**Background**

Foundries and railway overhaul works buy cells by tender in which castings are lifted, held under hot alkaline jets and set down. Ordinary robots fail there once water reaches their motors and cables. The cell builders need a sealed six-axis robot arm for 210 kg. The buyers' own fitters maintain it, so tenders ask for catalogue wear parts.

**Goals**

- Carry 210 kg, centred 240 mm beyond the tool flange and 270 mm off its axis.
- Bring the wrist centre 2,200 mm out from the base's upright axis, at any height from 300 to 1,800 mm.
- Move the three main axes at 75 deg/s or more, the wrist axes at 90.
- Turn the base through a full circle with some overlap. Bend the wrist 110 degrees each way; roll the forearm and the flange 300 degrees each way.
- Repeat within 0.1 mm.
- Hold the load when power fails.
- Let fitters change the wrist or a hose without cutting a cable.

**Constraints**

- 300 arms a year, at a works cost of 45,000 euros each without the cabinet.
- Mass up to 1,500 kg.
- Whatever turns with the base, apart from the swinging arm, stays within 850 mm of the upright axis.
- 10 to 55 °C; body to IP65, wrist to IP67; no standing water.
- The existing cabinet supplies 400 V for motors of 34.2 kW together, through one motor cable and one data cable. Purge air comes at 0.1 bar.
- The floor plate has eight M24 threads in four pairs, 110 mm apart and 426 mm from the axis, and two 20 mm pins on an 870 mm circle.
- Tools fit ISO 9409-1-160-6-M10.

We machine, cut gears, weld, paint and assemble. Suppliers offer castings, forgings, pressings, mouldings, extrusions, sheet work, electronics and coatings.

# The design

**What the shoulder has to hold**

I start with reach. The farthest point is 2,200 mm out at 1,800 mm height. With the shoulder 350 mm forward and 750 mm up, that is √(1,850² + 1,050²) = 2,127 mm away. I choose a link of 1,250 and a forearm of 1,100 with a 55 mm drop, 2,351 together. The elbow then still bends by about 50 degrees there, well away from the straight pose in which its speed runs away.

Stretched level, the payload hangs 1,250 + 1,101 + 230 + 240 = 2,821 mm from the shoulder and asks 5,800 N m. With the arm's own weight I estimate 12,600 N m. Three ways to hold it:

- A larger motor. Through a 217 to 1 reducer with 15 % loss it needs 68 N m at 3,050 rpm, or 22 kW. The six motors would then take about 47 kW, and the cabinet allows 34.2.
- A counterweight. Even 1,200 mm behind the shoulder, 7,400 N m of relief takes 630 kg. That breaks the mass limit.
- A gas-loaded cylinder that pulls on the link. I take this one.

The cylinder has a 70 mm bore and a 36 mm rod. At 142 bar it pulls 14.2 × 2,831 mm² = 40 kN, on a lever of 186 mm with the link level: 7,400 N m. Its pivot lies level with the shoulder, 780 behind it, so with the link upright the lever shrinks to 20 mm. Oil presses on nitrogen in two 1.4 litre accumulators. The steel barrel, 101.6 mm outside, sees 56 MPa of hoop stress at its design pressure of 200 bar, and up to about three times that at the edge of a port. Its bursting disc opens only at 230, so the design pressure must be raised to that before release.

I estimate that 5,400 N m is left for A2 in the worst pose, and 4,800 for A3. Each gets an 8.6 kW motor of 27 N m and a reducer of 217 to 1, rated 4,900 and 4,400 N m. Holding takes 5,400 / 217 = 25 N m at the A2 motor; lifting takes 29, so lifts from that pose must be short. A1 has the same motor and 210 to 1. Against about 4,000 kg m² of stretched arm, its 12,000 N m peak reaches full speed in half a second.

The reducers are bought cycloidal units with preloaded main bearings, for repeatability and as catalogue spares. Their supplier must still confirm the tilting load.

**Iron, aluminium and sheet**

Base, column and link are ductile iron sand castings. At 300 a year a pattern pays, while weldments need stress relief and leave crevices for detergent. An all-stainless structure would need no paint, but not at 45,000 euros, so stainless is kept for covers, brackets, collar and flange. The link is a hollow box, about 342 by 218 mm at mid-length with 17 mm walls. Narrowing to 218 mm at its outer face, it sees about 10 MPa from 12,600 N m, so stiffness and casting set the wall, not strength.

Casting asks for draft, 3 mm on machined faces and a way for metal to reach heavy places. The base's foot ring is one, so conical pads inside the skirt lead down to it from the ledge, where risers stand.

The forearm is aluminium A356 with 13 mm walls; iron would weigh 2.6 times as much on an axis that has nothing to spare. The wrist fork goes back to iron. Between the swinging housing and the belt room its cheeks have only 9 mm, and iron is more than twice as stiff.

Most covers are folded 2.3 mm stainless sheet or spun shells. Only the hood over the A1 and A2 motors is drawn, because it has to close round two motors without seams.

**Keeping water and motors apart**

Motors at the wrist would stand in the jets. Three of them, 31.5 kg, would also add about 340 N m to A3. I put them in a row behind the elbow, under one hood, and drive the wrist through three concentric shafts. No cable passes the wrist, so forearm roll and flange can turn 350 degrees each way.

The innermost shaft is 15 mm thick and 758 mm long between its coupling and a needle bearing. Held square at the coupling it whirls near 5,000 rpm, and it runs at 3,060. Bevel gears and toothed belts take two of the drives round the corners in the fork.

The payload's centre lies √(470² + 270²) = 542 mm from A5, which makes 1,117 N m against 1,160 rated. A4 sees the same against 1,330, and A6 556 against 690. The three motors are 2.8 kW each.

Lip seals and O-rings close the joints, and purge air fills the forearm. Water in the column's tray leaves through six 12 mm holes over the skirt, water under the skirt through four from the stop's track, and what falls down the cable tube through three gaps under the foot.

**Five lines through a turning base**

A1 turns 185 degrees each way. That is more than a circle, so a fixed stop can't work: a dog on the column pushes a loose block along a track to a buffer at either end.

Five lines rise through the hollow reducer: a 32 mm hose, two leads of 14, a data lead and an air tube of 8. Cable rated for 360 degrees a metre needs 185 / 360 = 514 mm of straight length. I hang the lines from a clamp under the column hood, 550 mm above the tube's lower mouth, which gives 336 degrees a metre. The hose, and a second one that starts at the resolver box on the column, go on through the link, loop round the elbow and plug into a manifold on the forearm.

**Putting it together**

The base stands on trestles and takes the A1 reducer. The column goes on and is screwed from below with 23 M16 screws, then come the A1 motor, the A2 drive, link and cylinder. The forearm is finished on a bench with its motors, shafts and leads, and bolted to the link. The wrist is a second bench unit. It slides on to two splined shafts and is held by twelve M10 screws from behind, under two removable sleeve halves. The harness is drawn in plugs first; the clamps are closed with A1 at mid-travel. Oil, mastering, covers and the spray test come last.

**Check against the brief**

- Payload: carried, but not at full reducer life in every pose. In their worst poses A2 stands at 5,400 of 4,900 N m and A3 at 4,800 of 4,400. A5 is at or just over its motor's rating once the wrist's own weight is added. All are below half of peak. This stays open: reducer life and motor heat at 55 °C must be worked out over the buyers' cycle, and an axis that falls short given a larger reducer or higher ratio.
- Reach: met, 2,454 mm at 1,800 mm height, more lower down.
- Speed: met, 84 deg/s on the slowest main axis, 100 on the slowest wrist axis.
- Travel: met, 370 degrees at the base, 125 each way at the wrist's bend, 350 each way in both rolls.
- Repeatability: to be tested.
- Power failure: met with the cylinder charged; the A2 brake holds 48 N m and needs 25, A3's needs 22 of 48 and the wrist's about 7 of 12. If the gas is lost at full stretch A2's needs 12,600 / 217 = 58 and may slip, so the charge must be checked at every service. No such check catches a sudden leak, so before release the A2 motor must get a stronger brake, tested to stop and hold the arm with 210 kg at full stretch without gas. Holding alone then puts 12,600 N m on a reducer with a peak of 12,250, and stopping more, so its supplier must first confirm that load, and the cabinet must be checked for the brake's current. The model still has the 48 N m brake.
- Wrist and hose change: met, by screws and plugs alone.
- Wear parts: bearings, shaft seals and belts are catalogue sizes; the pinions of all six reducers are ours, so we must stock them.
- Mass: met, 1,330 kg estimated.
- Turning radius: met, 733 mm at the rear corner of the cylinder's hood.
- Temperature, IP65, IP67 and drainage: to be tested.
- Alkaline jets: not shown. They attack bare aluminium and common FKM, so the hose plugs, now bare aluminium, must be changed to stainless steel, and the forearm's paint and the seals proved in the buyers' detergent.
- Cabinet: met, 3 × 8.6 + 3 × 2.8 = 34.2 kW, one motor socket and one data socket.
- Floor plate and tool flange: met, with eight holes in pairs 110 mm apart at 426, two 20 mm pin holes on 870 and six M10 threads on 160.
- Cost: not costed, and open until parts are quoted and hours counted. Painted castings, folded covers, two motor sizes and stock pulleys serve it.

Other weak spots: the twist in the lines has only 7 % in hand. The foot ring is least well fed at the rear, beside the cable window, so the first base casting gets sectioned there. The cylinder's dry side moves 66 litres a minute at full speed through a breather rated 50 at 0.1 bar, so it will see a little more back pressure: about 0.17 bar, or 67 N against 40 kN.

design.py (build123d, millimetres) builds the pieces and their assembly, and ends with product, the parts list, where each made piece names the folder of its shop programs. Its other words: bodies: what moves as one, the first standing still; joins: how the copies of a body hold; joints: a tree, each at 0 in the pose drawn; stops: copies that meet at the end of a range; loops: pins that close a linkage; couples: gears, screws, belts and cables; followers: pushed along until they touch; cables: drawn only; order: each copy with the way it comes from, and how far; show: about six seconds of the product at work; stands: false if it is held, hung or bolted down; mounted: what a wall, door or bench holds; pushed: stays until it is moved on; yearly: how many are made in a year; spec: the ratings, loads, sizes and flows of such a product; drives: what moves each axis; tools: tool points with their payload. Part 1 of 7:

FILE: design.py
import math
from collections import namedtuple
from functools import cache

from build123d import *


# ---------------------------------------------------------------- axes and pose
A2_FORWARD, A2_HEIGHT = 350, 750
LINK_LENGTH = 1250
FOREARM_LENGTH, FOREARM_DROP = 1100, 55
FLANGE_DISTANCE = 230
SWIVEL = 65  # column on the base
LINK_ANGLE = 123  # link above the level, from the front
FOREARM_ANGLE = 15.5  # forearm above the level
WRIST_ROLL = -10
# The controller holds the travels; A1, A2, A3 and A5 meet buffered stops just past them. A4 and A6 carry no cable and can turn on
A1_TRAVEL, A2_TRAVEL, A4_TRAVEL, A5_TRAVEL, A6_TRAVEL = 185, 146, 350, 125, 350
A3_FOLDED, A3_BACK = 155, 119  # forearm out of line with the link
STOP_MARGIN = 1.5

UP, DOWN, FRONT, REAR, NEAR, FAR = (0, 0, 1), (0, 0, -1), (1, 0, 0), (-1, 0, 0), (0, -1, 0), (0, 1, 0)
HERE = Location()
BASE = Rot(0, 0, -SWIVEL)
SHOULDER = Pos(A2_FORWARD, 0, A2_HEIGHT)
LINK = SHOULDER * Rot(0, -LINK_ANGLE, 0)  # x toward the elbow, z to the link's back
ARM = LINK * Pos(LINK_LENGTH, 0, 0) * Rot(0, LINK_ANGLE - FOREARM_ANGLE, 0)  # on A3, x toward the wrist
WRIST = ARM * Pos(FOREARM_LENGTH, 0, -FOREARM_DROP) * Rot(WRIST_ROLL, 0, 0)  # on the wrist centre, y along A5

# ---------------------------------------------------------------- shop sizes
# All screws and studs are set with thread lock; metal faces and through threads that keep in oil or air get flange sealant
STOCK = 3  # left on cast faces that are machined
PRINT = 40  # length of a core print
PLAY = 0.05  # on the diameter of a spigot
PRESS = 0.03  # interference on the diameter
SEAT = 0.01  # a shaft over its nominal size, or a bore under it, where rings and hubs are pressed in place
LIGHT_SEAT = 0.035  # a bore in aluminium under a needle bearing's outer ring
LEAD = 0.5  # lead-in chamfer
RAMP, TURNED_RAMP, MILLED_RAMP = 3, 20, 30  # length and angles of the lead-in over which an O-ring or a lip slides
GASKET = 1
PITCH = {3: 0.5, 4: 0.7, 5: 0.8, 6: 1, 8: 1.25, 10: 1.5, 12: 1.75, 16: 2, 20: 2.5, 24: 3}
CLEARANCE = {3: 3.4, 4: 4.5, 5: 5.5, 6: 6.6, 8: 9, 10: 11, 12: 13.5, 16: 17.5}
CAP_HEAD = {3: (5.5, 2.5), 4: (7, 3), 5: (8.5, 4), 6: (10, 5), 8: (13, 6), 10: (16, 8), 12: (18, 10), 16: (24, 14)}  # ISO 4762: head, key
BUTTON_HEAD = {4: (7.6, 2.2, 2.5), 5: (9.5, 2.75, 3), 6: (10.5, 3.3, 4), 8: (14, 4.4, 5)}  # ISO 7380: head, height, key
CLAMPING = 6.6  # holes by which the large castings are screwed to the machine table
DRILL_POINT = 0.3  # height of a 118 degree point, in diameters

# A spot is a location whose z axis points out of the work, toward the tool.
Hole = namedtuple("Hole", "spot d depth thread pitch through reamed", defaults=(0, 0, False, False))
Seat = namedtuple("Seat", "spot d depth above cored fit island ramp", defaults=(0, 0, False, 0, False))  # a round milled recess, bore or face
Flat = namedtuple("Flat", "spot length width above")  # a milled rectangle of face
FLAT_CORNER = 10
Keyway = namedtuple("Keyway", "spot length width depth")
Track = namedtuple("Track", "spot radius width depth half")  # a milled arc, half degrees each side of x, between two seats
Screws = namedtuple("Screws", "standard d length spots")


def wide_play(d):
    """The play of a large spigot in a milled seat."""
    return 3 * PLAY if d > 250 else 2 * PLAY


def spot(at, way, x=None):
    return Location(Plane(at, x or (FRONT if abs(way[0]) < 0.9 else FAR), way))


def lift(place, z):
    return place * Pos(0, 0, z)


def flipped(place):
    return place * Rot(180, 0, 0)


def way_of(place):
    return Plane(place).z_dir


def polar(r, angle):
    return r * math.cos(math.radians(angle)), r * math.sin(math.radians(angle))


def evenly(count, first=0):
    return tuple(first + 360 * k / count for k in range(count))


def circle(place, d, angles):
    return [place * Pos(*polar(d / 2, a)) for a in angles]


def tapped(spots, d, reach, grip=0, pitch=None):
    """Blind tapped holes, grip below the spots, for screws that go reach into them."""
    p = pitch or PITCH[d]
    return [Hole(lift(s, -grip), d, reach + 4 * p, reach + 2 * p, p) for s in spots]


def tapped_through(spots, d, depth, grip=0, pitch=None):
    return [Hole(lift(s, -grip), d, depth, depth, pitch or PITCH[d], True) for s in spots]


def drilled(spots, d, depth):
    return [Hole(s, d, depth, through=True) for s in spots]


def clearing(spots, d, depth):
    return drilled(spots, CLEARANCE[d], depth)


def core_size(hole):
    return math.ceil((hole.d - hole.pitch) * 10 - 1e-6) / 10


# ---------------------------------------------------------------- sketches and features
def outline(points, plane=Plane.XY):
    """A closed outline through (x, y) or (x, y, corner radius)."""
    with BuildSketch(plane) as sketch:
        Polygon(*[p[:2] for p in points], align=None)
        for radius in {p[2] for p in points if len(p) > 2}:
            corners = [Vector(p[:2]) for p in points if p[2:] == (radius,)]
            fillet([v for v in sketch.vertices() if any((Vector(v) - c).length < 1e-4 for c in corners)], radius)
    return sketch.sketch


def oblong(x0, x1, y0, y1, radius):
    return [(x0, y0, radius), (x1, y0, radius), (x1, y1, radius), (x0, y1, radius)]


def side(y):
    """The plane across y, drawn in x and z."""
    return Plane((0, y, 0), FRONT, NEAR)


def across(x):
    """The plane across x, drawn in y and z."""
    return Plane.YZ.offset(x)


def turn(profile, on=HERE, mode=Mode.ADD, arc=360):
    """Revolves a half section, given in (radius, z), about the z axis of on."""
    revolve(outline(profile, Plane(on * Rot(90, 0, 0))), Axis(on.position, way_of(on)), arc, mode=mode)


def sector(r0, r1, z0, z1, half, on=HERE, mode=Mode.ADD):
    """Part of a ring, half degrees each side of x."""
    turn([(r0, z0), (r1, z0), (r1, z1), (r0, z1)], on * Rot(0, 0, -half), mode, 2 * half)


def frustum(d0, z0, d1, z1):
    return [(0, z0), (d0 / 2, z0), (d1 / 2, z1), (0, z1)]


def boss(d, z0, z1, on=HERE, edge=2, draft=3):
    """A drafted round pad, d across at its face z1."""
    foot = d / 2 + abs(z1 - z0) * math.tan(math.radians(draft))
    turn([(0, z0), (foot, z0), (d / 2, z1, edge), (0, z1)], on)


def slab(points, plane, thickness, mode=Mode.ADD):
    extrude(outline(points, plane), thickness, dir=plane.z_dir, mode=mode)


def pad(x0, x1, y0, y1, radius, z0, z1, on=HERE, draft=3, mode=Mode.ADD):
    """A drafted rectangular pad, given at its face z1."""
    g = abs(z1 - z0) * math.tan(math.radians(draft))
    loft([outline(oblong(x0 - g, x1 + g, y0 - g, y1 + g, radius + g), Plane(lift(on, z0))), outline(oblong(x0, x1, y0, y1, radius), Plane(lift(on, z1)))], ruled=True, mode=mode)


def revolved(profile):
    return Solid.revolve(Face(Wire.make_polygon([(r, 0, z) for r, z in profile])), 360, Axis.Z)


def drill(holes):
    """Drilled, tapped and reamed holes; threads are plain, at the major diameter."""
    tools = []
    for h in holes:
        r = core_size(h) / 2 if h.thread else h.d / 2
        if h.through:
            profile = frustum(h.d, 0.5, h.d, -h.depth - 0.5)
        else:
            mouth = [(h.d / 2, -h.thread), (r, -h.thread)] if h.thread else []
            profile = [(0, 0.5), (h.d / 2, 0.5), *mouth, (r, -h.depth), (0, -h.depth - 2 * r * DRILL_POINT)]
        tools.append(h.spot * revolved(profile))
    add(tools, mode=Mode.SUBTRACT)


def machine(cuts):
    """Milled seats, faces and keyways, then the holes."""
    for c in cuts:
        if isinstance(c, Flat):
            slab(oblong(-c.length / 2, c.length / 2, -c.width / 2, c.width / 2, FLAT_CORNER), Plane(c.spot), c.above + 1, Mode.SUBTRACT)
        elif isinstance(c, Keyway):
            extrude(slot(c.length, c.width, Plane(lift(c.spot, -c.depth))), c.depth + 1, mode=Mode.SUBTRACT)
        elif isinstance(c, Track):
            sector(c.radius - c.width / 2, c.radius + c.width / 2, -c.depth, 1, c.half, c.spot, Mode.SUBTRACT)
    batch = []
    for c, following in zip(cuts, [*cuts[1:], None]):
        if isinstance(c, Seat):
            r, inner, top = c.d / 2, c.island / 2, c.above + 0.5
            rim = [(r, -LEAD), (r + LEAD + 0.2, 0.2), (r, 0.2), (r, top)] if c.fit and c.above else [(r, -LEAD), (r + LEAD + top, top)] if c.fit else [(r, top)]
            if c.ramp:
                rim = [(r, -RAMP), (r + (RAMP + top) * math.tan(math.radians(MILLED_RAMP)), top)]
            batch.append(c.spot * revolved([(inner, -c.depth), (r, -c.depth), *rim, (inner, top)]))
            if not (isinstance(following, Seat) and following[1:] == c[1:]):
                add(batch, mode=Mode.SUBTRACT)
                batch = []
    holes = [c for c in cuts if isinstance(c, Hole)]
    if holes:
        drill(holes)


def faced(place, d, cored=0, above=STOCK, island=0):
    return Seat(place, d, 0, above, cored, False, island)


def slot(length, width, plane):
    with BuildSketch(plane) as sketch:
        SlotOverall(length, width)
    return sketch.sketch


def hexagon(flats, plane):
    with BuildSketch(plane) as sketch:
        RegularPolygon(flats / 2, 6, major_radius=False)
    return sketch.sketch


def smoothly(rows, count):
    """Rows at even steps, on curves that pass through the given ones and never overshoot them."""
    rates = [[(v - u) / (b[0] - a[0]) for u, v in zip(a, b)] for a, b in zip(rows, rows[1:])]
    slopes = [rates[0], *([2 * p * q / (p + q) if p * q > 0 else 0 for p, q in zip(a, b)] for a, b in zip(rates, rates[1:])), rates[-1]]
    out = []
    for i in range(count):
        x = rows[0][0] + (rows[-1][0] - rows[0][0]) * i / (count - 1)
        k = max(j for j in range(len(rows) - 1) if rows[j][0] <= x + 1e-9)
        h = rows[k + 1][0] - rows[k][0]
        t = (x - rows[k][0]) / h
        out.append([(1 + 2 * t) * (1 - t) ** 2 * a + t * (1 - t) ** 2 * h * p + t * t * (3 - 2 * t) * b + t * t * (t - 1) * h * q for a, b, p, q in zip(rows[k], rows[k + 1], slopes[k], slopes[k + 1])])
    return out


# ---------------------------------------------------------------- turned pieces
# Steps are (diameter, from z, to z), rising along z; every outside corner and every mouth is chamfered. Two more sizes make the low and the high corner ramps of that length.
Turned = namedtuple("Turned", "outside bores", defaults=((),))


def stepped(steps, inside=False):
    """The line that the tool follows along the steps, in (radius, z)."""
    way, points = -1 if inside else 1, []
    for k, (d, z0, z1, *ramps) in enumerate(steps):
        before = steps[k - 1][0] if k and steps[k - 1][2] == z0 else None
        after = steps[k + 1][0] if k + 1 < len(steps) and steps[k + 1][1] == z1 else None
        if not d:
            points += [(0, z0), (0, z1)]
            continue
        opens = [n is None or ramp or way * (d - n) > 4 * LEAD for n, ramp in zip((before, after), ramps or (0, 0))]
        (in0, along0), (in1, along1) = [(length * math.tan(math.radians(TURNED_RAMP)), length) if length else (LEAD, LEAD) for length in ramps or (0, 0)]
        points += [(d / 2 - way * in0, z0), (d / 2, z0 + along0)] if opens[0] else [(d / 2, z0)]
        points += [(d / 2, z1 - along1), (d / 2 - way * in1, z1)] if opens[1] else [(d / 2, z1)]
    return points


def turned_profile(piece):
    bores = piece.bores or [(0, piece.outside[0][1], piece.outside[-1][2])]
    return stepped(piece.outside) + stepped(bores, True)[::-1]


# ---------------------------------------------------------------- gear teeth
PRESSURE_ANGLE = 20
BACKLASH = 0.06  # of the module, off each gear's teeth
Teeth = namedtuple("Teeth", "module count z0 z1")


def half_tooth(module, count, r, backlash=BACKLASH):
    """Half the angle that an involute tooth takes at radius r, in radians."""
    base = module * count / 2 * math.cos(math.radians(PRESSURE_ANGLE))
    involute = lambda a: math.tan(a) - a
    return (math.pi / 2 - backlash) / count + involute(math.radians(PRESSURE_ANGLE)) - involute(math.acos(min(base / r, 1)))


def tip_diameter(teeth):
    return teeth.module * (teeth.count + 2)


def gear_outline(teeth, plane):
    """A spur gear with a tooth on its x axis."""
    m, n = teeth.module, teeth.count
    root, tip = m * (n / 2 - 1.25), m * (n / 2 + 1)
    foot = max(m * n / 2 * math.cos(math.radians(PRESSURE_ANGLE)), root + 0.3 * m)
    point = lambda r, a: Vector(r * math.cos(a), r * math.sin(a))
    flank = [(r, half_tooth(m, n, r)) for r in (foot, 0.55 * foot + 0.45 * tip, tip)]
    toe = flank[0][1] + 0.17 * m / root
    edges = []
    for a in (2 * math.pi * k / n for k in range(n)):
        rising, falling = [point(r, a - h) for r, h in flank], [point(r, a + h) for r, h in flank[::-1]]
        edges += [Edge.make_line(point(root, a - toe), rising[0]), Edge.make_three_point_arc(*rising), Edge.make_line(rising[-1], falling[0]),
                  Edge.make_three_point_arc(*falling), Edge.make_line(falling[-1], point(root, a + toe)), Edge.make_line(point(root, a + toe), point(root, a + 2 * math.pi / n - toe))]
    return plane * Face(Wire(edges))


def hob(teeth):
    """Cuts the tooth gaps out of a blank that is turned to the tip diameter."""
    plane = Plane.XY.offset(teeth.z0)
    gaps = Face(Wire.make_circle(tip_diameter(teeth), plane), [gear_outline(teeth, plane).outer_wire()])
    extrude(gaps, teeth.z1 - teeth.z0, dir=UP, mode=Mode.SUBTRACT)


def hub_keyway(bore, width, height, z0, z1):
    """A keyway toward +x, height beyond the bore."""
    slab([(0, -width / 2), (bore / 2 + height, -width / 2), (bore / 2 + height, width / 2), (0, width / 2)], Plane.XY.offset(z0), z1 - z0, Mode.SUBTRACT)


# ---------------------------------------------------------------- folded sheet
SHEET, SHELL = 2.28, 1.52  # folded hoods; spun and rolled shells
BEND_RADIUS = 2.5
Panel = namedtuple("Panel", "outline holes folds", defaults=((), ()))  # holes: (x, y, d) or (x, y, width, length along x)
Fold = namedtuple("Fold", "start end angle radius panel")  # the panel lies left of start to end; a positive angle folds up


def setback(angle, radius=BEND_RADIUS, thickness=SHEET):
    return (radius + thickness) * math.tan(math.radians(abs(angle)) / 2)


def fold_edge(fold):
    (x0, y0), (x1, y1) = fold.start, fold.end
    return Pos(x0, y0) * Rot(0, 0, math.degrees(math.atan2(y1 - y0, x1 - x0)))


def sheet_metal(panel, on=HERE, thickness=SHEET):
    """A flat face with its holes, and the flanges that are folded from it."""
    if panel.outline:
        slab(panel.outline, Plane(on), thickness)
    for x, y, d, *length in panel.holes:
        if length:
            extrude(slot(length[0], d, Plane(on * Pos(x, y))), thickness, mode=Mode.SUBTRACT)
        else:
            turn(frustum(d, 0, d, thickness), on * Pos(x, y), Mode.SUBTRACT)
    for fold in panel.folds:
        edge, width = on * fold_edge(fold), math.dist(fold.start, fold.end)
        centre = thickness + fold.radius if fold.angle > 0 else -fold.radius
        section = outline([(0, 0), (width, 0), (width, thickness), (0, thickness)], Plane(edge * Rot(90, 0, 0)))
        revolve(section, Axis(lift(edge, centre).position, Plane(edge).x_dir * math.copysign(1, fold.angle)), abs(fold.angle))
        sheet_metal(fold.panel, lift(lift(edge, centre) * Rot(fold.angle, 0, 0), -centre), thickness)


def strip(corners, width, holes=None, thickness=SHEET):
    """A strip folded along corners (x, y, bend radius), which run round its outside; returns its first panel."""
    headings = [math.degrees(math.atan2(b[1] - a[1], b[0] - a[0])) for a, b in zip(corners, corners[1:])]
    angles = [0, *((b - a + 180) % 360 - 180 for a, b in zip(headings, headings[1:])), 0]
    backs = [setback(a, c[2], thickness if a > 0 else 0) if a else 0 for a, c in zip(angles, corners)]
    panel = None
    for k in reversed(range(len(headings))):
        length = math.dist(corners[k][:2], corners[k + 1][:2]) - backs[k] - backs[k + 1]
        folds = [Fold((0, length), (width, length), angles[k + 1], corners[k + 1][2], panel)] if panel else []
        panel = Panel([(0, 0), (width, 0), (width, length), (0, length)], [(x, y - backs[k], d) for x, y, d in (holes or {}).get(k, [])], folds)
    return panel


def strip_start(corners, y):
    """Where a strip lies whose corners are drawn in x and z; its width runs from y toward the near side."""
    heading = Vector(corners[1][0] - corners[0][0], 0, corners[1][1] - corners[0][1]).normalized()
    return Location(Plane((corners[0][0], y, corners[0][1]), NEAR, Vector(NEAR).cross(heading)))


# ================================================================ bought parts
@cache
def make_cap_screw(d, length):
    head, key = CAP_HEAD[d]
    with BuildPart() as screw:
        turn([(0, -length), (d / 2 - 0.6, -length), (d / 2, 0.6 - length), (d / 2, 0), (head / 2, 0), (head / 2, 0.9 * d), (head / 2 - 0.09 * d, d), (0, d)])
        extrude(hexagon(key, Plane.XY.offset(d)), -0.55 * d, mode=Mode.SUBTRACT)
    return screw.part


@cache
def make_button_screw(d, length):
    head, height, key = BUTTON_HEAD[d]
    with BuildPart() as screw:
        turn([(0, -length), (d / 2 - 0.6, -length), (d / 2, 0.6 - length), (d / 2, 0), (head / 2, 0), (head / 2, 0.15 * height), (0.45 * head, 0.4 * height), (0.36 * head, 0.75 * height), (0.25 * head, height), (0, height)])
        extrude(hexagon(key, Plane.XY.offset(height)), -0.6 * height, mode=Mode.SUBTRACT)
    return screw.part


@cache
def make_set_screw(d, length):
    with BuildPart() as screw:
        turn([(0, -length), (d / 2 - 1, -length), (d / 2, 1 - length), (d / 2, 0), (0, 0)])
        extrude(hexagon(d / 2, Plane.XY), -d / 2, mode=Mode.SUBTRACT)
    return screw.part


@cache
def make_ring(bore, outside, width):
    """A washer or a plain bush."""
    with BuildPart() as ring:
        turn([(bore / 2, 0), (outside / 2, 0), (outside / 2, width), (bore / 2, width)])
    return ring.part


# Ball bearings, all with two seals: bore, outside, width
B6202, B3202, B6902, B6005, B3305, B61909, B61816 = (15, 35, 11), (15, 35, 16), (15, 28, 7), (25, 47, 12), (25, 62, 25.4), (45, 68, 12), (80, 100, 10)
# Needle bearings, which let their shafts slide in and float: a sealed one, the inner ring that is sold for it, and two drawn cups
RNA4909, IR45, HK1512, HK152012, NEEDLE_PLAY = (52, 68, 23), (45, 52, 23), (15, 21, 12), (15, 20, 12), 0.05
RING_SHARE = 0.32  # of a bearing's section that its inner ring takes


def ring_seat(bearing, grip=SEAT):
    return bearing[1] - grip


@cache
def make_inner_ring(bore, outside, width):
    with BuildPart() as ring:
        r = (bore + RING_SHARE * (outside - bore)) / 2
        turn([(bore / 2 + 0.3, 0), (r, 0), (r, width), (bore / 2 + 0.3, width), (bore / 2, width - 0.3), (bore / 2, 0.3)])
    return ring.part


@cache
def make_outer_ring(bore, outside, width):
    """The outer ring with its balls and seals."""
    with BuildPart() as ring:
        r, land = (bore + RING_SHARE * (outside - bore)) / 2 + 0.3, (outside - 0.25 * (outside - bore)) / 2
        turn([(r, 0.3), (land, 0.3), (land, 0), (outside / 2 - 0.3, 0), (outside / 2, 0.3), (outside / 2, width - 0.3), (outside / 2 - 0.3, width), (land, width), (land, width - 0.3), (r, width - 0.3)])
    return ring.part


def make_needle_part(bore, outside, width):
    with BuildPart() as ring:
        turn(turned_profile(Turned([(outside, 0, width)], [(bore, 0, width)])))
    return ring.part


def make_needle_bearing(bore, outside, width):
    """The outer ring with its needles."""
    return make_needle_part(bore + NEEDLE_PLAY, outside, width)


# Lip seals: shaft, outside, width. The rod's U-ring and wiper are drawn like the rotary ones
A1_SEAL, A2_SEAL, A3_SEAL, A4_SEAL, TUBE_SEAL, TRUNNION_SEAL, ROD_SEAL = (95, 120, 12), (50, 72, 8), (35, 47, 7), (42, 55, 7), (25, 32, 4), (80, 95, 8), (36, 46, 7)
LIP_BITE = 0.6


@cache
def make_lip_seal(shaft, outside, width):
    r, h = shaft / 2, (outside - shaft) / 2
    with BuildPart() as seal:
        case = [(0.93, 0), (1, 0.1), (1, 0.9), (0.93, 1), (0.76, 1), (0.72, 0.28)]
        lip = [(0.3, 0.28), (0.36, 0.88), (0.23, 0.95), (-LIP_BITE / width, 0.72), (0.205, 0.28), (0.22, 0)]
        turn([(r + a * h, b * width) for a, b in case] + [(r + a * width, b * width) for a, b in lip])
    return seal.part


@cache
def make_o_ring(bore, cord):
    with BuildPart() as ring:
        Torus((bore + cord) / 2, cord / 2)
    return ring.part


Key = namedtuple("Key", "width height sink room")  # depth in the shaft and in the hub
KEY_FOR, KEY_LENGTH = {15: Key(5, 5, 3, 2.3), 25: Key(8, 5, 3.1, 2), 40: Key(12, 6, 3.9, 2.2)}, 22  # DIN 6885 A by shaft; the low form on the tubes


@cache
def make_key(d):
    with BuildPart() as key:
        extrude(slot(KEY_LENGTH, KEY_FOR[d].width, Plane.XY.offset(-KEY_FOR[d].sink)), KEY_FOR[d].height)
    return key.part


def key_seat(d, z):
    """The keyway of a shaft along z, toward +x."""
    return Keyway(spot((d / 2, 0, z), FRONT, UP), KEY_LENGTH, KEY_FOR[d].width, KEY_FOR[d].sink)


Groove = namedtuple("Groove", "d middle width")
Circlip = namedtuple("Circlip", "size thickness groove groove_width width lug")
CIRCLIP_15, CIRCLIP_25, CIRCLIP_45 = Circlip(15, 1, 14.3, 1.1, 2.2, 3.6), Circlip(25, 1.2, 23.9, 1.3, 3, 4.4), Circlip(45, 1.75, 42.5, 1.85, 4.7, 6.7)  # DIN 471
BORE_CLIP_28, BORE_CLIP_35 = Circlip(28, 1.2, 29.4, 1.3, 2.9, 4.8), Circlip(35, 1.5, 37, 1.6, 3.4, 5.4)  # DIN 472


def clip_groove(clip, face, way):
    """The groove of a circlip that lies above (way 1) or below a ring's face."""
    return Groove(clip.groove, face + way * clip.groove_width / 2, clip.groove_width)


@cache
def make_circlip(clip):
    r = clip.groove / 2
    with BuildPart() as ring:
        with BuildSketch():
            with Locations((0, 0.2 * clip.width)):
                Circle(r + 0.8 * clip.width)
            with Locations((0, -r)):
                Rectangle(10, 2 * clip.lug)
            Circle(r + clip.lug, mode=Mode.INTERSECT)
            Circle(r, mode=Mode.SUBTRACT)
            with Locations((0, -r)):
                Rectangle(3, 3 * clip.lug, mode=Mode.SUBTRACT)
            with Locations((-3.3, 0.8 - r - clip.lug / 2), (3.3, 0.8 - r - clip.lug / 2)):
                Circle(0.85, mode=Mode.SUBTRACT)
        extrude(amount=clip.thickness)
    return ring.part


@cache
def make_bore_circlip(clip):
    r = clip.groove / 2
    with BuildPart() as ring:
        with BuildSketch():
            Circle(r)
            with Locations((0, -0.2 * clip.width)):
                Circle(r - 0.8 * clip.width, mode=Mode.SUBTRACT)
            with Locations((0, -r)):
                Rectangle(13, 2 * clip.lug)
            Circle(r, mode=Mode.INTERSECT)
            with Locations((0, -r)):
                Rectangle(5, 3 * clip.lug, mode=Mode.SUBTRACT)
            with Locations((-4.5, 1.6 - r + clip.lug / 4), (4.5, 1.6 - r + clip.lug / 4)):
                Circle(0.85, mode=Mode.SUBTRACT)
        extrude(amount=clip.thickness)
    return ring.part


@cache
def make_spline_sleeve(teeth, outside):
    m, n = teeth.module, teeth.count
    flank = [(r, math.degrees(half_tooth(m, n, r, 0))) for r in (m * (n / 2 - 0.7), m * (n / 2 + 0.2), m * (n / 2 + 1.2))]
    with BuildPart() as sleeve:
        with BuildSketch(Plane.XY.offset(teeth.z0)):
            Circle(outside / 2)
            Polygon(*[polar(r, a + s * half) for a in evenly(n) for s in (-1, 1) for r, half in flank[::-s]], align=None, mode=Mode.SUBTRACT)
        extrude(amount=teeth.z1 - teeth.z0)
    return sleeve.part


@cache
def make_dowel(d, length):
    with BuildPart() as pin:
        turn(turned_profile(Turned([(d, 0, length)])))
    return pin.part


Grub = namedtuple("Grub", "d length bore hub z")  # a hub's set screw, whose tip bears on the key


def grub_hole(grub):
    return tapped_through([spot((grub.hub / 2, 0, grub.z), FRONT)], grub.d, (grub.hub - grub.bore) / 2 - KEY_FOR[grub.bore].room)


def grub_spot(grub):
    key = KEY_FOR[grub.bore]
    return spot((grub.bore / 2 + key.height - key.sink + grub.length, 0, grub.z), FRONT)


POST_FLATS, POST_THREAD, POST_STUD, POST_TAPPED = 13, 8, 14, 16


@cache
def make_post(length):
    """A hexagon spacer bolt, male at its foot and female at its head; sold cut to length."""
    with BuildPart() as post:
        extrude(hexagon(POST_FLATS, Plane.XY), length)
        turn(frustum(POST_THREAD, -POST_STUD, POST_THREAD, 0))
        turn(frustum(POST_THREAD, length - POST_TAPPED, POST_THREAD, length), mode=Mode.SUBTRACT)
    return post.part


PLUG_THREAD, PLUG_PITCH, PLUG_LENGTH, PLUG_COLLAR = 16, 1.5, 12, 21  # DIN 908


@cache
def make_oil_plug():
    with BuildPart() as plug:
        turn([(0, -PLUG_LENGTH), (PLUG_THREAD / 2, -PLUG_LENGTH), (PLUG_THREAD / 2, 0), (PLUG_COLLAR / 2, 0), (PLUG_COLLAR / 2, 3), (0, 3)])
        extrude(hexagon(8, Plane.XY.offset(3)), -7.5, mode=Mode.SUBTRACT)
    return plug.part


FILLER_THREAD, FILLER_PITCH, FILLER_LENGTH = 10, 1, 8  # DIN 906, flush


def filler_holes(spots, wall):
    """Ways through a wall, tapped at their mouths for flush plugs."""
    return [Hole(s, FILLER_THREAD, wall + 2, FILLER_LENGTH + 3, FILLER_PITCH) for s in spots]


@cache
def make_filler_plug():
    r = FILLER_THREAD / 2
    with BuildPart() as plug:
        turn([(0, -FILLER_LENGTH), (r - LEAD, -FILLER_LENGTH), (r, LEAD - FILLER_LENGTH), (r, 0), (0, 0)])
        extrude(hexagon(5, Plane.XY), -4, mode=Mode.SUBTRACT)
    return plug.part


Fitting = namedtuple("Fitting", "thread pitch stud flats height")
BREATHER, FILL_COUPLING = Fitting(8, 1, 8, 11, 14), Fitting(PLUG_THREAD, PLUG_PITCH, PLUG_LENGTH, 22, 36)
BURST_PLUG, DRAIN_NIPPLE, DRAIN_VALVE = Fitting(PLUG_THREAD, PLUG_PITCH, PLUG_LENGTH, 22, 20), Fitting(FILLER_THREAD, FILLER_PITCH, FILLER_LENGTH, 14, 24), Fitting(PLUG_THREAD, PLUG_PITCH, 30, 22, 30)


@cache
def make_fitting(fitting):
    d, _, stud, flats, height = fitting
    with BuildPart() as body:
        extrude(hexagon(flats, Plane.XY), height / 4)
        turn([(d / 4, -stud), (d / 2, -stud), (d / 2, 1), (0.45 * flats, 1), (0.45 * flats, height, 2), (0, height), (0, 0.5), (d / 4, 0.5)])
    return body.part


@cache
def make_pressure_gauge():
    """Its stud is at the back, and its glass faces along z."""
    with BuildPart() as gauge:
        turn([(2, -PLUG_LENGTH), (PLUG_THREAD / 2, -PLUG_LENGTH), (PLUG_THREAD / 2, 0), (9, 0), (9, 14), (25, 14, 3), (25, 42, 1), (22, 42), (22, 40), (0, 40), (0, 10), (2, 10)])
        extrude(hexagon(22, Plane.XY), 8)
    return gauge.part


# Mastering: each axis has a cartridge on one side of its joint and a conical notch on the other. The gauge pushes the cartridge's pin on to the other side, and finds the notch's lowest point
GAUGE_THREAD, GAUGE_STUD, SHORT_STEM, MIDDLE_STEM, LONG_STEM = 10, 10, 11, 29, 90
NOTCH_D = 6


def gauge_hole(place, wall):
    return Hole(place, GAUGE_THREAD, wall + 1, GAUGE_STUD + 3, PITCH[GAUGE_THREAD]) if wall > 20 else tapped_through([place], GAUGE_THREAD, wall)[0]


def notch(place):
    return Hole(place, NOTCH_D, 0.5)


@cache
def make_mastering_cartridge(stem):
    """The capped cartridge on to which the gauge is screwed, with its sprung pin drawn back."""
    with BuildPart() as cartridge:
        extrude(hexagon(17, Plane.XY), 5)
        turn([(0, -stem), (1, 1 - stem), (4, 1 - stem), (4, 1 - GAUGE_STUD), (GAUGE_THREAD / 2, 1 - GAUGE_STUD), (GAUGE_THREAD / 2, 2), (8, 2), (8, 14, 2), (0, 14)])
    return cartridge.part


# Stop buffers of polyurethane on a steel plate: length and width. Each is held by two M8 screws.
A2_BLOCK, A3_BLOCK, BLOCK_HEIGHT, BLOCK_FOOT = (76, 44), (100, 28), 40, 8


def block_screws(block, on=HERE):
    return [on * Pos(s * (block[0] / 2 - 16), 0, BLOCK_FOOT) for s in (-1, 1)]


@cache
def make_block_buffer(length, width):
    with BuildPart() as buffer:
        slab(oblong(-length / 2, length / 2, -width / 2, width / 2, 3), Plane.XY, BLOCK_HEIGHT)
        for s in block_screws((length, width)):
            turn(frustum(14, 0, 14, BLOCK_HEIGHT), s, Mode.SUBTRACT)
        drill(clearing(block_screws((length, width)), 8, BLOCK_FOOT))
    return buffer.part


@cache
def make_round_buffer(d, height):
    with BuildPart() as buffer:
        turn([(0, 0), (d / 2, 0, 1), (d / 2, height, 1), (0, height)])
    return buffer.part


# Twin clamps to DIN 3015-3: two shells and a cover plate on one M8 screw. The hoses or leads run along x.
HOSE, LEAD_D, WRIST_LEAD_D, SIGNAL_D, JUMPER_D = 32, 14, 10, 8, 5
Twin = namedtuple("Twin", "length height centres bores pins")
HOSE_TWIN, LEAD_TWIN = Twin(106, 53, 53, (HOSE, HOSE), True), Twin(53, 27, 29, (SIGNAL_D, LEAD_D), False)
TWIN_WIDTH, TWIN_PLATE, TWIN_GRIP, TWIN_PIN, CLAMP_PLATE = 30, 3, 0.4, (6, 12), 4.76
twin_pins = [Pos(0, s * HOSE_TWIN.centres / 2) for s in (-1, 1)]  # two dowels in its seat keep a hose clamp from turning


@cache
def make_twin_clamp(twin):
    """Both shells and the plate, drawn as one"""
    top = twin.height + TWIN_PLATE
    with BuildPart() as clamp:
        slab(oblong(-TWIN_WIDTH / 2, TWIN_WIDTH / 2, -twin.length / 2, twin.length / 2, 3), Plane.XY, top)
        drill([h for s, d in zip((-1, 1), twin.bores) for h in drilled([spot((TWIN_WIDTH / 2, s * twin.centres / 2, twin.height / 2), FRONT)], d - TWIN_GRIP, TWIN_WIDTH)] + clearing([Pos(0, 0, top)], 8, top))
        if twin.pins:
            machine([Seat(flipped(s), TWIN_PIN[0] + 0.4, 8) for s in twin_pins])
    return clamp.part


# A rubber-lined clip to DIN 3016-1, on one M8 screw. The hose runs along y.
HOSE_CLIP_D, HOSE_CLIP_WIDTH, HOSE_CLIP_TAB, HOSE_CLIP_REACH = 39, 20, 2, 33


def make_hose_clip():
    """Band and lining, drawn as one"""
    half = HOSE_CLIP_WIDTH / 2
    eye = spot((-HOSE_CLIP_REACH, 0, HOSE_CLIP_D / 2), FAR)
    with BuildPart() as clip:
        slab([(-HOSE_CLIP_REACH, -half), (half, -half, 6), (half, half, 6), (-HOSE_CLIP_REACH, half)], Plane.XY, HOSE_CLIP_TAB)
        turn(frustum(HOSE_CLIP_D, -half, HOSE_CLIP_D, half), eye)
        drill(drilled([lift(eye, half)], HOSE - TWIN_GRIP, HOSE_CLIP_WIDTH) + clearing([Pos(0, 0, HOSE_CLIP_TAB)], 8, HOSE_CLIP_TAB))
    return clip.part


BUFFER_D, BUFFER_HEIGHT, BUFFER_THREAD, BUFFER_STUD = 30, 20, 8, 14
A5_BUFFER = (40, 12, 6, 10)


@cache
def make_buffer(d=BUFFER_D, height=BUFFER_HEIGHT, thread=BUFFER_THREAD, stud=BUFFER_STUD):
    with BuildPart() as buffer:
        turn([(0, -stud), (thread / 2, -stud), (thread / 2, 0), (d / 2, 0), (d / 2, height, 4), (0, height)])
    return buffer.part


# Servomotors with brake and resolver. Flanges to IEC 60072; the shaft points along z from the flange face, the plugs lie toward +y.
Motor = namedtuple("Motor", "square corners flange length spigot circle screw shaft shaft_length key key_out rotor stack plugs plug_rise")  # plugs for power and resolver: offset, diameter
MAIN_MOTOR = Motor(192, 250, 20, 290, 180, 215, 12, 32, 58, 10, 3, 110, 160, ((-10, 44), (34, 22)), 24)
WRIST_MOTOR = Motor(126, 160, 14, 205, 110, 130, 8, 24, 40, 8, 3, 68, 85, ((-20, 28), (20, 22)), 20)
MOTOR_SPIGOT = 3.5
PLUG_FROM_END, PLUG_REACH = 35, 45
EYE_FROM_FACE = 120  # the lifting threads in a motor's sides


def motor_screws(motor, on=HERE):
    return circle(flipped(lift(on, -motor.flange)), motor.circle, evenly(4, 45))


def motor_eyes(motor):
    return [spot((0, s * motor.square / 2, -EYE_FROM_FACE), (0, s, 0)) for s in (-1, 1)]


def motor_plug(motor, k):
    return motor.plugs[k][0], motor.square / 2 + motor.plug_rise, PLUG_FROM_END + PLUG_REACH - motor.length


def rotor_profile(motor, gap):
    r, core, front = motor.shaft / 2 + gap, motor.rotor / 2 + 10 * gap, -2 * motor.flange
    return [(0, motor.shaft_length), (r, motor.shaft_length), (r, front + gap), (core, front + gap), (core, front - motor.stack - gap), (r, front - motor.stack - gap), (r, 25 - motor.length - gap), (0, 25 - motor.length - gap)]


@cache
def make_motor_housing(motor):
    half, waist = motor.square / 2, motor.circle / 2 - CAP_HEAD[motor.screw][0] / 2 - 3
    cut = waist * math.sqrt(2) - half
    with BuildPart() as housing:
        slab(oblong(-half, half, -half, half, 2), Plane.XY.offset(-motor.flange), motor.flange)
        turn(frustum(motor.corners, -motor.flange, motor.corners, 0), mode=Mode.INTERSECT)
        frame = [(half, -cut), (half, cut), (cut, half), (-cut, half), (-half, cut), (-half, -cut), (-cut, -half), (cut, -half)]
        slab([(x, y, 4) for x, y in frame], Plane.XY.offset(20 - motor.length), motor.length - 20 - motor.flange)
        turn([(0, -motor.length), (0.8 * waist, -motor.length, 5), (0.8 * waist, 21 - motor.length), (0, 21 - motor.length)])
        turn(frustum(motor.spigot - PLAY, 0, motor.spigot - PLAY, MOTOR_SPIGOT))
        for k, (_, d) in enumerate(motor.plugs):
            x, y, z = motor_plug(motor, k)
            turn(frustum(d, z - PLUG_REACH - d / 2, d, z), Pos(x, y))
            turn(frustum(d - 4, half - 6, d - 4, y), spot((x, 0, z - PLUG_REACH), FAR))
        turn(rotor_profile(motor, PLAY), mode=Mode.SUBTRACT)
        drill(clearing(motor_screws(motor), motor.screw, motor.flange) + tapped(motor_eyes(motor), POST_THREAD, POST_STUD))
    return housing.part


@cache
def make_motor_shaft(motor):
    with BuildPart() as shaft:
        turn(rotor_profile(motor, 0))
        extrude(slot(motor.shaft_length - 12, motor.key, Plane((motor.shaft / 2 - 3, 0, motor.shaft_length / 2 + 3), UP, FRONT)), 3 + motor.key_out)
    return shaft.part


# Two-stage cycloidal reducers with their main bearing pair. z = 0 is the rear face of the case flange, and the output lies toward +z.
# The spur gears of the first stage sit on the crankshafts, behind the carrier; the cycloid discs and the unit's own seals are left out
# A1 to A3 run in oil. The wrist's reducers and mitre gears run in grease, which its sealed bearings keep from the belts
Reducer = namedtuple("Reducer", "flange flange_width body back front carrier out bore case_circle case_screw case_count carrier_circle carrier_screw carrier_angles through_bolted module pinion gear gears width pins")
A1_MOTOR_ANGLE = 130  # its pinion takes the place of one carrier screw
A1_REDUCER = Reducer(575, 35, 505, 110, 20, 480, 76, 130, 540, 12, 24, 436, 16, tuple(a for a in range(10, 360, 15) if a != A1_MOTOR_ANGLE), True, 3, 20, 120, 0, 26, 35)
A2_REDUCER = Reducer(380, 35, 320, 55, 15, 270, 70, 0, 350, 12, 24, 220, 16, evenly(18, 10), False, 1.5, 18, 72, 3, 15, 54)
A3_REDUCER = Reducer(345, 35, 296, 35, 12, 240, 60, 0, 320, 12, 24, 190, 16, evenly(16), False, 1.5, 18, 72, 3, 15, 54)
A4_REDUCER = Reducer(228, 14, 180, 50, 2, 160, 23, 44, 204, 8, 16, 136, 10, (*range(-145, -34, 22), *range(35, 146, 22)), True, 1.25, 31, 45, 2, 10, 123)
A5_REDUCER = Reducer(204, 16, 174, 0, 38, 150, 64, 0, 189, 8, 16, 126, 12, (*range(-140, -39, 20), *range(40, 141, 20)), True, 1, 18, 48, 2, 10, 62)
A6_REDUCER = Reducer(196, 18, 162, 20, 8, 146, 37, 0, 178, 8, 16, 124, 10, evenly(10), False, 1, 18, 48, 2, 10, 37)
CRANK_D, CRANK_GAP = 14, 0.5
O_RING_CORD, O_RING_GROOVE, O_RING_DEPTH = 3, 4, 2.4
A1_SINK, A1_FACE_RING = 12, 396  # the carrier screws' heads lie in its back, and an O-ring in its output face
A1_OUTLET_ANGLE = 158
A1_OUTLET = Rot(0, 0, A1_OUTLET_ANGLE) * spot(((A1_REDUCER.body - wide_play(A1_REDUCER.body)) / 2, 0, 12 - A1_REDUCER.back), FRONT)  # at the lowest oil
A1_OUTLET_HOLE = filler_holes([A1_OUTLET], (A1_REDUCER.body - A1_REDUCER.carrier) / 2)


def overall_ratio(r):
    return 1 + r.gear / r.pinion * r.pins if r.gears else r.gear / r.pinion * r.pins


def carrier_seat(r):
    return r.carrier + wide_play(r.carrier)


def case_screws(r, on=HERE):
    return circle(lift(on, r.flange_width), r.case_circle, evenly(r.case_count, 180 / r.case_count))


def carrier_screws(r, on=HERE):
    return circle(lift(on, r.out), r.carrier_circle, r.carrier_angles)


def carrier_threads(r):
    return [] if r.through_bolted else tapped(carrier_screws(r), r.carrier_screw, 1.7 * r.carrier_screw)


def cranks(r, on=HERE):
    """Each crank gear shows a gap to the tooth of the pinion that faces it."""
    centres = r.module * (r.pinion + r.gear) / 2
    phase = lambda a: a + 180 + 180 / r.gear + (a * r.pinion % 360) / r.gear
    return [on * Pos(*polar(centres, a), -r.back) * Rot(0, 0, phase(a)) for a in evenly(r.gears)]


def o_ring_height(r):
    return -12 if r.back else r.flange_width + 12


def carrier_profile(r, gap):
    c, middle = r.carrier / 2 + gap, (r.flange_width + r.front - r.back) / 2
    return [(c, -r.back), (c, middle - 8 - gap), (c + 4, middle - 4 - gap), (c + 4, middle + 4 + gap), (c, middle + 8 + gap), (c, r.out)]


@cache
def make_reducer_case(r):
    body, top, ring = (r.body - wide_play(r.body)) / 2, r.flange_width + r.front, o_ring_height(r)
    with BuildPart() as case:
        turn([(0, -r.back), (body, -r.back), (body, top), (0, top)])
        turn(turned_profile(Turned([(r.flange, 0, r.flange_width)])))
        turn([(0, -r.back), *carrier_profile(r, PLAY), (0, r.out)], mode=Mode.SUBTRACT)
        groove = r.body / 2 - O_RING_DEPTH
        turn([(groove, ring - O_RING_GROOVE / 2), (body + 1, ring - O_RING_GROOVE / 2), (body + 1, ring + O_RING_GROOVE / 2), (groove, ring + O_RING_GROOVE / 2)], mode=Mode.SUBTRACT)
        drill(clearing(case_screws(r), r.case_screw, r.flange_width) + ([] if r.gears else A1_OUTLET_HOLE))
    return case.part


def make_case_o_ring(r):
    return make_o_ring(r.body - 2 * O_RING_DEPTH, O_RING_CORD)


def crank_profile(gap):
    r = CRANK_D / 2 + gap
    return [(0, -CRANK_GAP), (r, -CRANK_GAP), (r, 12 - gap), (r + 3, 12 - gap), (r + 3, 24 + gap), (0, 24 + gap)]


def centre_gear_hub(gap):
    r = A1_REDUCER
    return [(r.bore / 2 + gap, -r.back), (r.bore / 2 + gap, -20 - gap), (r.bore / 2 + 8 + gap, -20 - gap), (r.bore / 2 + 8 + gap, 20 + gap), (r.bore / 2 + gap, 20 + gap), (r.bore / 2 + gap, r.out + CENTRE_GEAR_RISE)]


@cache
def make_reducer_carrier(r):
    with BuildPart() as carrier:
        turn([(0, -r.back), *carrier_profile(r, 0), (0, r.out)])
        if r.gears:
            for place in cranks(r):
                turn(crank_profile(PLAY), place, Mode.SUBTRACT)
            turn(frustum(*((r.bore, -r.back, r.bore, r.out) if r.bore else (r.module * (r.pinion + 4), -r.back, r.module * (r.pinion + 4), 4 - r.back))), mode=Mode.SUBTRACT)
        else:
            turn([(0, -r.back), *centre_gear_hub(PLAY), (0, r.out + CENTRE_GEAR_RISE)], mode=Mode.SUBTRACT)
            sector((A1_FACE_RING - O_RING_GROOVE) / 2, (A1_FACE_RING + O_RING_GROOVE) / 2, r.out - O_RING_DEPTH, r.out, 180, mode=Mode.SUBTRACT)
            machine([Seat(flipped(lift(s, -r.out - r.back)), 26, A1_SINK) for s in carrier_screws(r)])
        drill(carrier_threads(r) or clearing(carrier_screws(r), r.carrier_screw, r.out + r.back))
    return carrier.part


@cache
def make_crank_gear(module, count, width):
    with BuildPart() as gear:
        extrude(gear_outline(Teeth(module, count, 0, 0), Plane.XY.offset(-CRANK_GAP - width)), width, dir=UP)
        turn(crank_profile(0))
    return gear.part


def crank_gears(r, on):
    return [place * make_crank_gear(r.module, r.gear, r.width) for place in cranks(r, on)]


CENTRE_GEAR_RISE, CENTRE_GEAR_BORE = 10, 100
CENTRE_GEAR_TOP = A1_REDUCER.out + CENTRE_GEAR_RISE + A1_REDUCER.width

def make_centre_gear():
    r, z = A1_REDUCER, A1_REDUCER.out + CENTRE_GEAR_RISE
    with BuildPart() as gear:
        extrude(gear_outline(Teeth(r.module, r.gear, 0, 0), Plane.XY.offset(z)), r.width, dir=UP)
        turn([(0, -r.back), *centre_gear_hub(0), (0, z)])
        turn(frustum(CENTRE_GEAR_BORE, -r.back, CENTRE_GEAR_BORE, CENTRE_GEAR_TOP), mode=Mode.SUBTRACT)
        machine([Seat(Pos(0, 0, CENTRE_GEAR_TOP), *A1_SEAL[1:], fit=True)])
    return gear.part


# Hardened and ground spiral mitre gears, in pairs of a right and a left hand. The cones meet at the origin, and the hub lies toward +z.
MITRE_MODULE, MITRE_TEETH, MITRE_FACE, MITRE_TOE, MITRE_BACK, MITRE_BACKLASH = 2, 25, 10, 20, 45, 0.08
MITRE_SPIRAL, MESH_LEAD, RIGHT_HAND, LEFT_HAND = 35, 270, 1, -1


@cache
def make_mitre_gear(grub, back, nose, hand):
    bore, hub = grub.bore, grub.hub
    m, pitch, c = MITRE_MODULE, MITRE_MODULE * MITRE_TEETH / 2, math.sqrt(0.5)
    inner, virtual = 1 - MITRE_FACE * c / pitch, MITRE_TEETH / c
    heel = lambda h: (pitch + h * c, pitch - h * c)  # on the back cone, h above the pitch line
    toe = lambda h: tuple(inner * v for v in heel(h))
    gap = []
    for h in (-1.25 * m, -0.8 * m, -0.4 * m, 0, 0.4 * m, 0.8 * m, 1.3 * m):
        r = m * virtual / 2 + h
        a = math.pi / virtual - half_tooth(m, virtual, r, MITRE_BACKLASH)
        gap.append((heel(r * math.cos(a) - m * virtual / 2), r * math.sin(a)))
    left, right = ([Vector(x, s * y, z) for (x, z), y in gap] for s in (1, -1))
    section = Wire([Edge.make_spline(left), Edge.make_line(left[-1], right[-1]), Edge.make_spline(right[::-1]), Edge.make_line(right[0], left[0])])
    twist = lambda f: Rot(0, 0, hand * math.degrees(math.tan(math.radians(MITRE_SPIRAL)) / c * math.log(2 * f / (1 + inner))))
    cutter = Solid.make_loft([twist(f) * section.scale(f) for f in (0.62, 0.74, 0.86, 0.98, 1.1)])
    with BuildPart() as gear:
        rim = toe(-1.6 * m)
        turn([(bore / 2, MITRE_TOE), (rim[0] - 1, MITRE_TOE), rim, toe(m), heel(m), heel(-2.5 * m), (hub / 2, heel(-2.5 * m)[1]), (hub / 2, back - 1), (nose / 2, back - 1), (nose / 2, back), (bore / 2, back)])
        add([Rot(0, 0, a) * cutter for a in evenly(MITRE_TEETH, 180 / MITRE_TEETH)], mode=Mode.SUBTRACT)
        hub_keyway(bore, KEY_FOR[bore].width, KEY_FOR[bore].room, MITRE_TOE - 1, back)
        drill(grub_hole(grub))
    return gear.part


# HTD 8M toothed belts, 20 wide, on stock pulleys of 28 teeth
BELT_PITCH, BELT_WIDTH, PULLEY_TEETH = 8, 20, 28
BELT_LAND, BELT_BACK = 0.7, 1.5  # from the pitch line
BELT_TOOTH = [(2.6, 0), (2.1, 2), (1, 3.2)]  # half a tooth: along the belt, depth
PULLEY_GROOVE = [(3, -0.5), (2.4, 2.2), (1.1, 3.6)]
PULLEY_RADIUS = BELT_PITCH * PULLEY_TEETH / (2 * math.pi)
PULLEY_WIDTH, PULLEY_FLANGE, PULLEY_FLANGE_D = 25, 1.5, 75
PULLEY_RECESS, PULLEY_RECESS_D = 2.5, 24


def pulley_rim(z, flanges, phase=0, teeth=PULLEY_TEETH, width=PULLEY_WIDTH):
    """The toothed rim from z; a groove lies phase degrees from the x axis."""
    r = BELT_PITCH * teeth / (2 * math.pi) - BELT_LAND
    groove = [(-u, h) for u, h in PULLEY_GROOVE] + PULLEY_GROOVE[::-1]
    turn(frustum(2 * r, z, 2 * r, z + width))
    cutter = Solid.extrude(Face(Wire.make_polygon([(r - h, u, z) for u, h in groove])), (0, 0, width))
    add([Rot(0, 0, a) * cutter for a in evenly(teeth, phase)], mode=Mode.SUBTRACT)
    for k in flanges:
        foot = z + k * (PULLEY_WIDTH - PULLEY_FLANGE)
        turn(frustum(PULLEY_FLANGE_D, foot, PULLEY_FLANGE_D, foot + PULLEY_FLANGE))


@cache
def make_pulley(bore, nose=0, flanges=(0, 1), phase=0):
    """A keyed pulley. With a nose it bears on an inner ring, and its end screw lies in a recess; without, it has a set screw."""
    with BuildPart() as pulley:
        pulley_rim(nose, flanges, phase)
        if nose:
            turn(frustum(21, 0, 21, nose))
            turn(frustum(PULLEY_RECESS_D, nose + PULLEY_WIDTH - PULLEY_RECESS, PULLEY_RECESS_D, nose + PULLEY_WIDTH), mode=Mode.SUBTRACT)
        turn(frustum(bore, 0, bore, nose + PULLEY_WIDTH), mode=Mode.SUBTRACT)
        hub_keyway(bore, KEY_FOR[bore].width, KEY_FOR[bore].room, 0, nose + PULLEY_WIDTH)
        if not nose:
            drill(grub_hole(pulley_grub(bore)))
    return pulley.part


def pulley_grub(bore):
    return Grub(SET_SCREW, 8, bore, 2 * (PULLEY_RADIUS - BELT_LAND), PULLEY_WIDTH / 2)


# A toothed idler on an eccentric hub, drawn in the middle of its throw; z runs up its screw from the foot, and the wheel lies toward +x.
IDLER_TEETH, IDLER_WIDTH, IDLER_HUB, IDLER_THROW, IDLER_FOOT, IDLER_HEIGHT = 22, 21, 22, 5, 9, 25
IDLER_RADIUS = BELT_PITCH * IDLER_TEETH / (2 * math.pi)


def idler_journal(gap):
    r, middle = IDLER_HUB / 2 + gap, IDLER_FOOT + 8
    return [(r, IDLER_FOOT), (r, middle - 3 - gap), (r + 1.5, middle - 2 - gap), (r + 1.5, middle + 2 + gap), (r, middle + 3 + gap)]


@cache
def make_idler_hub():
    with BuildPart() as hub:
        turn([(0, IDLER_FOOT - 1), (IDLER_HUB / 2, IDLER_FOOT - 1), *idler_journal(0)[1:], (IDLER_HUB / 2, IDLER_HEIGHT), (0, IDLER_HEIGHT)], Pos(IDLER_THROW, 0))
        extrude(hexagon(17, Plane.XY), IDLER_FOOT - 1)
        drill(clearing([Pos(0, 0, IDLER_HEIGHT)], 6, IDLER_HEIGHT))
    return hub.part


@cache
def make_idler_roller():
    top = IDLER_FOOT + IDLER_WIDTH
    with BuildPart() as roller:
        pulley_rim(IDLER_FOOT, (), 0, IDLER_TEETH, IDLER_WIDTH)
        turn([(0, IDLER_FOOT), *idler_journal(PLAY), (IDLER_HUB / 2 + PLAY, top), (0, top)], mode=Mode.SUBTRACT)
    return roller.part


HUB_D, HUB_FOOT, HUB_SCREW_AT, SET_SCREW = 46, 5, 14, 6  # hubs on a wrist motor's shaft, from its flange face


def set_screw_hole(motor, hub, z):
    return tapped_through([spot((hub / 2, 0, z), FRONT)], SET_SCREW, (hub - motor.shaft) / 2 - motor.key_out - 0.3)


def set_screw_spot(motor, z, length):
    """The set screw's tip bears on the key."""
    return spot((motor.shaft / 2 + motor.key_out + length, 0, z), FRONT)


def make_motor_pulley(rim):
    m = WRIST_MOTOR
    with BuildPart() as pulley:
        pulley_rim(rim, (0,))
        turn(frustum(HUB_D, HUB_FOOT, HUB_D, rim))
        turn(frustum(m.shaft, HUB_FOOT, m.shaft, rim + PULLEY_WIDTH), mode=Mode.SUBTRACT)
        hub_keyway(m.shaft, m.key, m.key_out + 0.3, HUB_FOOT, rim + PULLEY_WIDTH)
        drill(set_screw_hole(m, HUB_D, HUB_SCREW_AT))
    return pulley.part


Wrap = namedtuple("Wrap", "x y r first arc span")  # a wheel, where the belt meets it and how far it goes round, in radians, and the span to the next


def wraps(wheels):
    """A belt's way clockwise round wheels (x, y, pitch radius)."""
    pairs = list(zip(wheels, [*wheels[1:], wheels[0]]))
    leaves = [math.atan2(b[1] - a[1], b[0] - a[0]) + math.acos((a[2] - b[2]) / math.dist(a[:2], b[:2])) for a, b in pairs]
    return [Wrap(*a, leaves[k - 1], (leaves[k - 1] - leaves[k]) % math.tau, math.sqrt(math.dist(a[:2], b[:2]) ** 2 - (a[2] - b[2]) ** 2)) for k, (a, b) in enumerate(pairs)]


def belt_length(way):
    return sum(w.r * w.arc + w.span for w in way)


def belt_way(centres, length=0):
    """Round two pulleys, at the origin and at x = centres; an idler inside it takes up the rest of a longer belt."""
    first, last = (0, 0, PULLEY_RADIUS), (centres, 0, PULLEY_RADIUS)
    low, high = PULLEY_RADIUS - IDLER_RADIUS, 2 * PULLEY_RADIUS
    way = wraps([first, last])
    while length and high - low > 1e-6:
        rise = (low + high) / 2
        way = wraps([first, (0.45 * centres, rise, IDLER_RADIUS), last])
        low, high = (rise, high) if belt_length(way) < length else (low, rise)
    return tuple(way)


def groove_phase(way, k):
    """The angle at which wheel k has a groove."""
    return math.degrees(way[k].first + belt_length(way[:k]) % BELT_PITCH / way[k].r)


@cache
def make_belt(way):
    def point(s, h):
        s %= belt_length(way)
        for w in way:
            if s <= w.r * w.arc + w.span:
                break
            s -= w.r * w.arc + w.span
        a, along = w.first - min(s / w.r, w.arc), max(s - w.r * w.arc, 0)
        return w.x + (w.r + h) * math.cos(a) + along * math.sin(a), w.y + (w.r + h) * math.sin(a) - along * math.cos(a)

    tooth = [(-u, h) for u, h in BELT_TOOTH] + BELT_TOOTH[::-1]
    inside = [point(k * BELT_PITCH + u, -BELT_LAND - h) for k in range(round(belt_length(way) / BELT_PITCH)) for u, h in tooth]
    arcs = [[point(belt_length(way[:k]) + t * w.r * w.arc, BELT_BACK) for t in (0, 0.5, 1)] for k, w in enumerate(way)]
    with BuildPart() as belt:
        with BuildSketch(Plane.XY.offset(-BELT_WIDTH / 2)):
            with BuildLine():
                for arc, following in zip(arcs, [*arcs[1:], arcs[0]]):
                    ThreePointArc(*arc)
                    Line(arc[-1], following[0])
            make_face()
            Polygon(*inside[::-1], align=None, mode=Mode.SUBTRACT)
        extrude(amount=BELT_WIDTH, dir=UP)
    return belt.part


# ================================================================ base
FOOT_D, FOOT_HEIGHT, SKIRT_D, SKIRT_HEIGHT = 912, 32, 890, 124
DECK_D, DECK = 776, 256
BASE_WALL = 18
RECESS_BACK, RECESS_WIDTH, RECESS_FLOOR, EAR = 396, 190, 36, 464
RECESS_ANGLES = evenly(4, 45)
ANCHOR_AT, ANCHOR_SPAN, ANCHOR_HOLE = 426, 110, 25  # for eight M24 floor bolts
FOOT_PIN_CIRCLE, FOOT_PIN = 870, 20
RIB = 14
SOCKET_FACE, SOCKET_HEIGHT, SOCKET_WINDOW = 462, 68, (144, 60)  # the pad for the connector box
EARTH_PAD = spot((451, 0, 72), (1, 0, 0.07))
EARTH_STUDS = [EARTH_PAD * Pos(x, y) for x, y in ((8, 26), (0, -22), (44, -22))]
BAND_TOP_D, BAND_FOOT_D, BAND_FOOT, BAND_HOLE, BAND_CIRCLE = 836, 886, 128, 712, 736
BAND_SCREWS = circle(Pos(0, 0, DECK + SHELL), BAND_CIRCLE, evenly(8, 22.5))
A1_SEAT = Pos(0, 0, DECK)
ANCHORS = [Rot(0, 0, a) * Pos(ANCHOR_AT, s * ANCHOR_SPAN / 2, RECESS_FLOOR) for a in RECESS_ANGLES for s in (-1, 1)]

BOX_LENGTH, BOX_WIDTH, BOX_HEIGHT, BOX_WALL, BOX_CORNER, LID = 200, 110, 60, 5, 10, 3.04
BOX_POST, BOX_FEET, LID_SEAT = 14, (156, 70), BOX_HEIGHT + GASKET
CONNECTOR_BOX = spot((-SOCKET_FACE, 0, SOCKET_HEIGHT), REAR)
box_feet = [Pos(sx * BOX_FEET[0] / 2, sy * BOX_FEET[1] / 2, BOX_WALL) for sx in (-1, 1) for sy in (-1, 1)]
lid_screws = [Pos(sx * (BOX_LENGTH - BOX_POST) / 2, sy * (BOX_WIDTH - BOX_POST) / 2, LID_SEAT + LID) for sx in (-1, 1) for sy in (-1, 1)]

DECK_RING = 42  # thickness of the deck round the reducer
# A1's stop trails: the column's dog pushes a block along a track in the deck, up to a buffer at either end
TRACK_RADIUS, TRACK_WIDTH, TRACK_DEPTH, TRACK_FLOOR, TRACK_PLAY = 318, 44, 34, 12, 1
TRAILER_HALF, TRAILER_HEIGHT, A1_DOG_HALF, A1_BUFFER_D = 10, 106, 7, 54  # the column, 2 above the block, keeps it in its track
TRAILER_TRAVEL = A1_TRAVEL + STOP_MARGIN - 180 + TRAILER_HALF + A1_DOG_HALF
TRACK = Track(A1_SEAT * Rot(0, 0, 180), TRACK_RADIUS, TRACK_WIDTH, TRACK_DEPTH, TRAILER_TRAVEL + TRAILER_HALF + math.degrees(math.asin(A1_BUFFER_D / 2 / TRACK_RADIUS)))
A1_BUFFERS = circle(TRACK.spot, 2 * TRACK_RADIUS, (-TRACK.half, TRACK.half))
A1_GAUGE_AT = polar(347, -28)
DRAIN_PAD = Rot(0, 0, A1_OUTLET_ANGLE) * EARTH_PAD  # a hose leads A1's oil to a valve here
# Spray that gets under the column's skirt runs out of the greased track behind the band, and what falls down the cable tube leaves under the foot
DRAIN_D, DRAIN_FALL, FOOT_DRAIN_D, FOOT_DRAIN_HEIGHT = 12, 7, 70, 12


def drains(frame, radius, z, angles, depth):
    """Holes through a round wall that fall toward their mouths."""
    return [Hole(frame * Rot(0, 0, a) * Pos(radius, 0, z) * Rot(0, 90 + DRAIN_FALL, 0), DRAIN_D, depth) for a in angles]


TRACK_DRAINS = drains(TRACK.spot, DECK_D / 2 + 3, -TRACK_DEPTH - 1, (-31, -16, 16, 31), 56)
FOOT_DRAINS = [Seat(s, FOOT_DRAIN_D, FOOT_DRAIN_HEIGHT) for s in circle(flipped(HERE), FOOT_PIN_CIRCLE, (113, 180, 247))]
# For transport a fork pocket is bolted to a pad on each side, by four M16 screws: at twice the robot's weight the worst of them is pulled with 10 kN
LIFT_PAD_FACE, LIFT_PAD_WIDTH, LIFT_PAD_TOP, LIFT_PAD_DRAFT, LIFT_SCREW_SPAN, LIFT_ANGLES = 452, 180, 114, 1.5, 130, (90, 270)
# Inside the skirt, conical pads about the foot's rim widen upward from the foot ring, and feed it from risers on the ledge
FEED_PAD_FOOT, FEED_PAD_FOOT_D, FEED_PAD_TOP_D, FEED_PAD_BLEND, FEED_SPREAD = 24, 70, 110, 5, 18
FEED_ANGLES = [a + s * FEED_SPREAD for a in (0, *LIFT_ANGLES) for s in (-1, 1)]


def lift_face(angle, y, z):
    return Rot(0, 0, angle) * Pos(LIFT_PAD_FACE, 0, LIFT_PAD_TOP) * Rot(0, 90 - LIFT_PAD_DRAFT, 0) * Pos(LIFT_PAD_TOP - z, y)


def lift_screws(z):
    return [lift_face(a, s * LIFT_SCREW_SPAN / 2, z) for a in LIFT_ANGLES for s in (-1, 1)]


A1_CASE_THREADS = tapped_through(case_screws(A1_REDUCER, A1_SEAT), 12, DECK_RING, A1_REDUCER.flange_width)
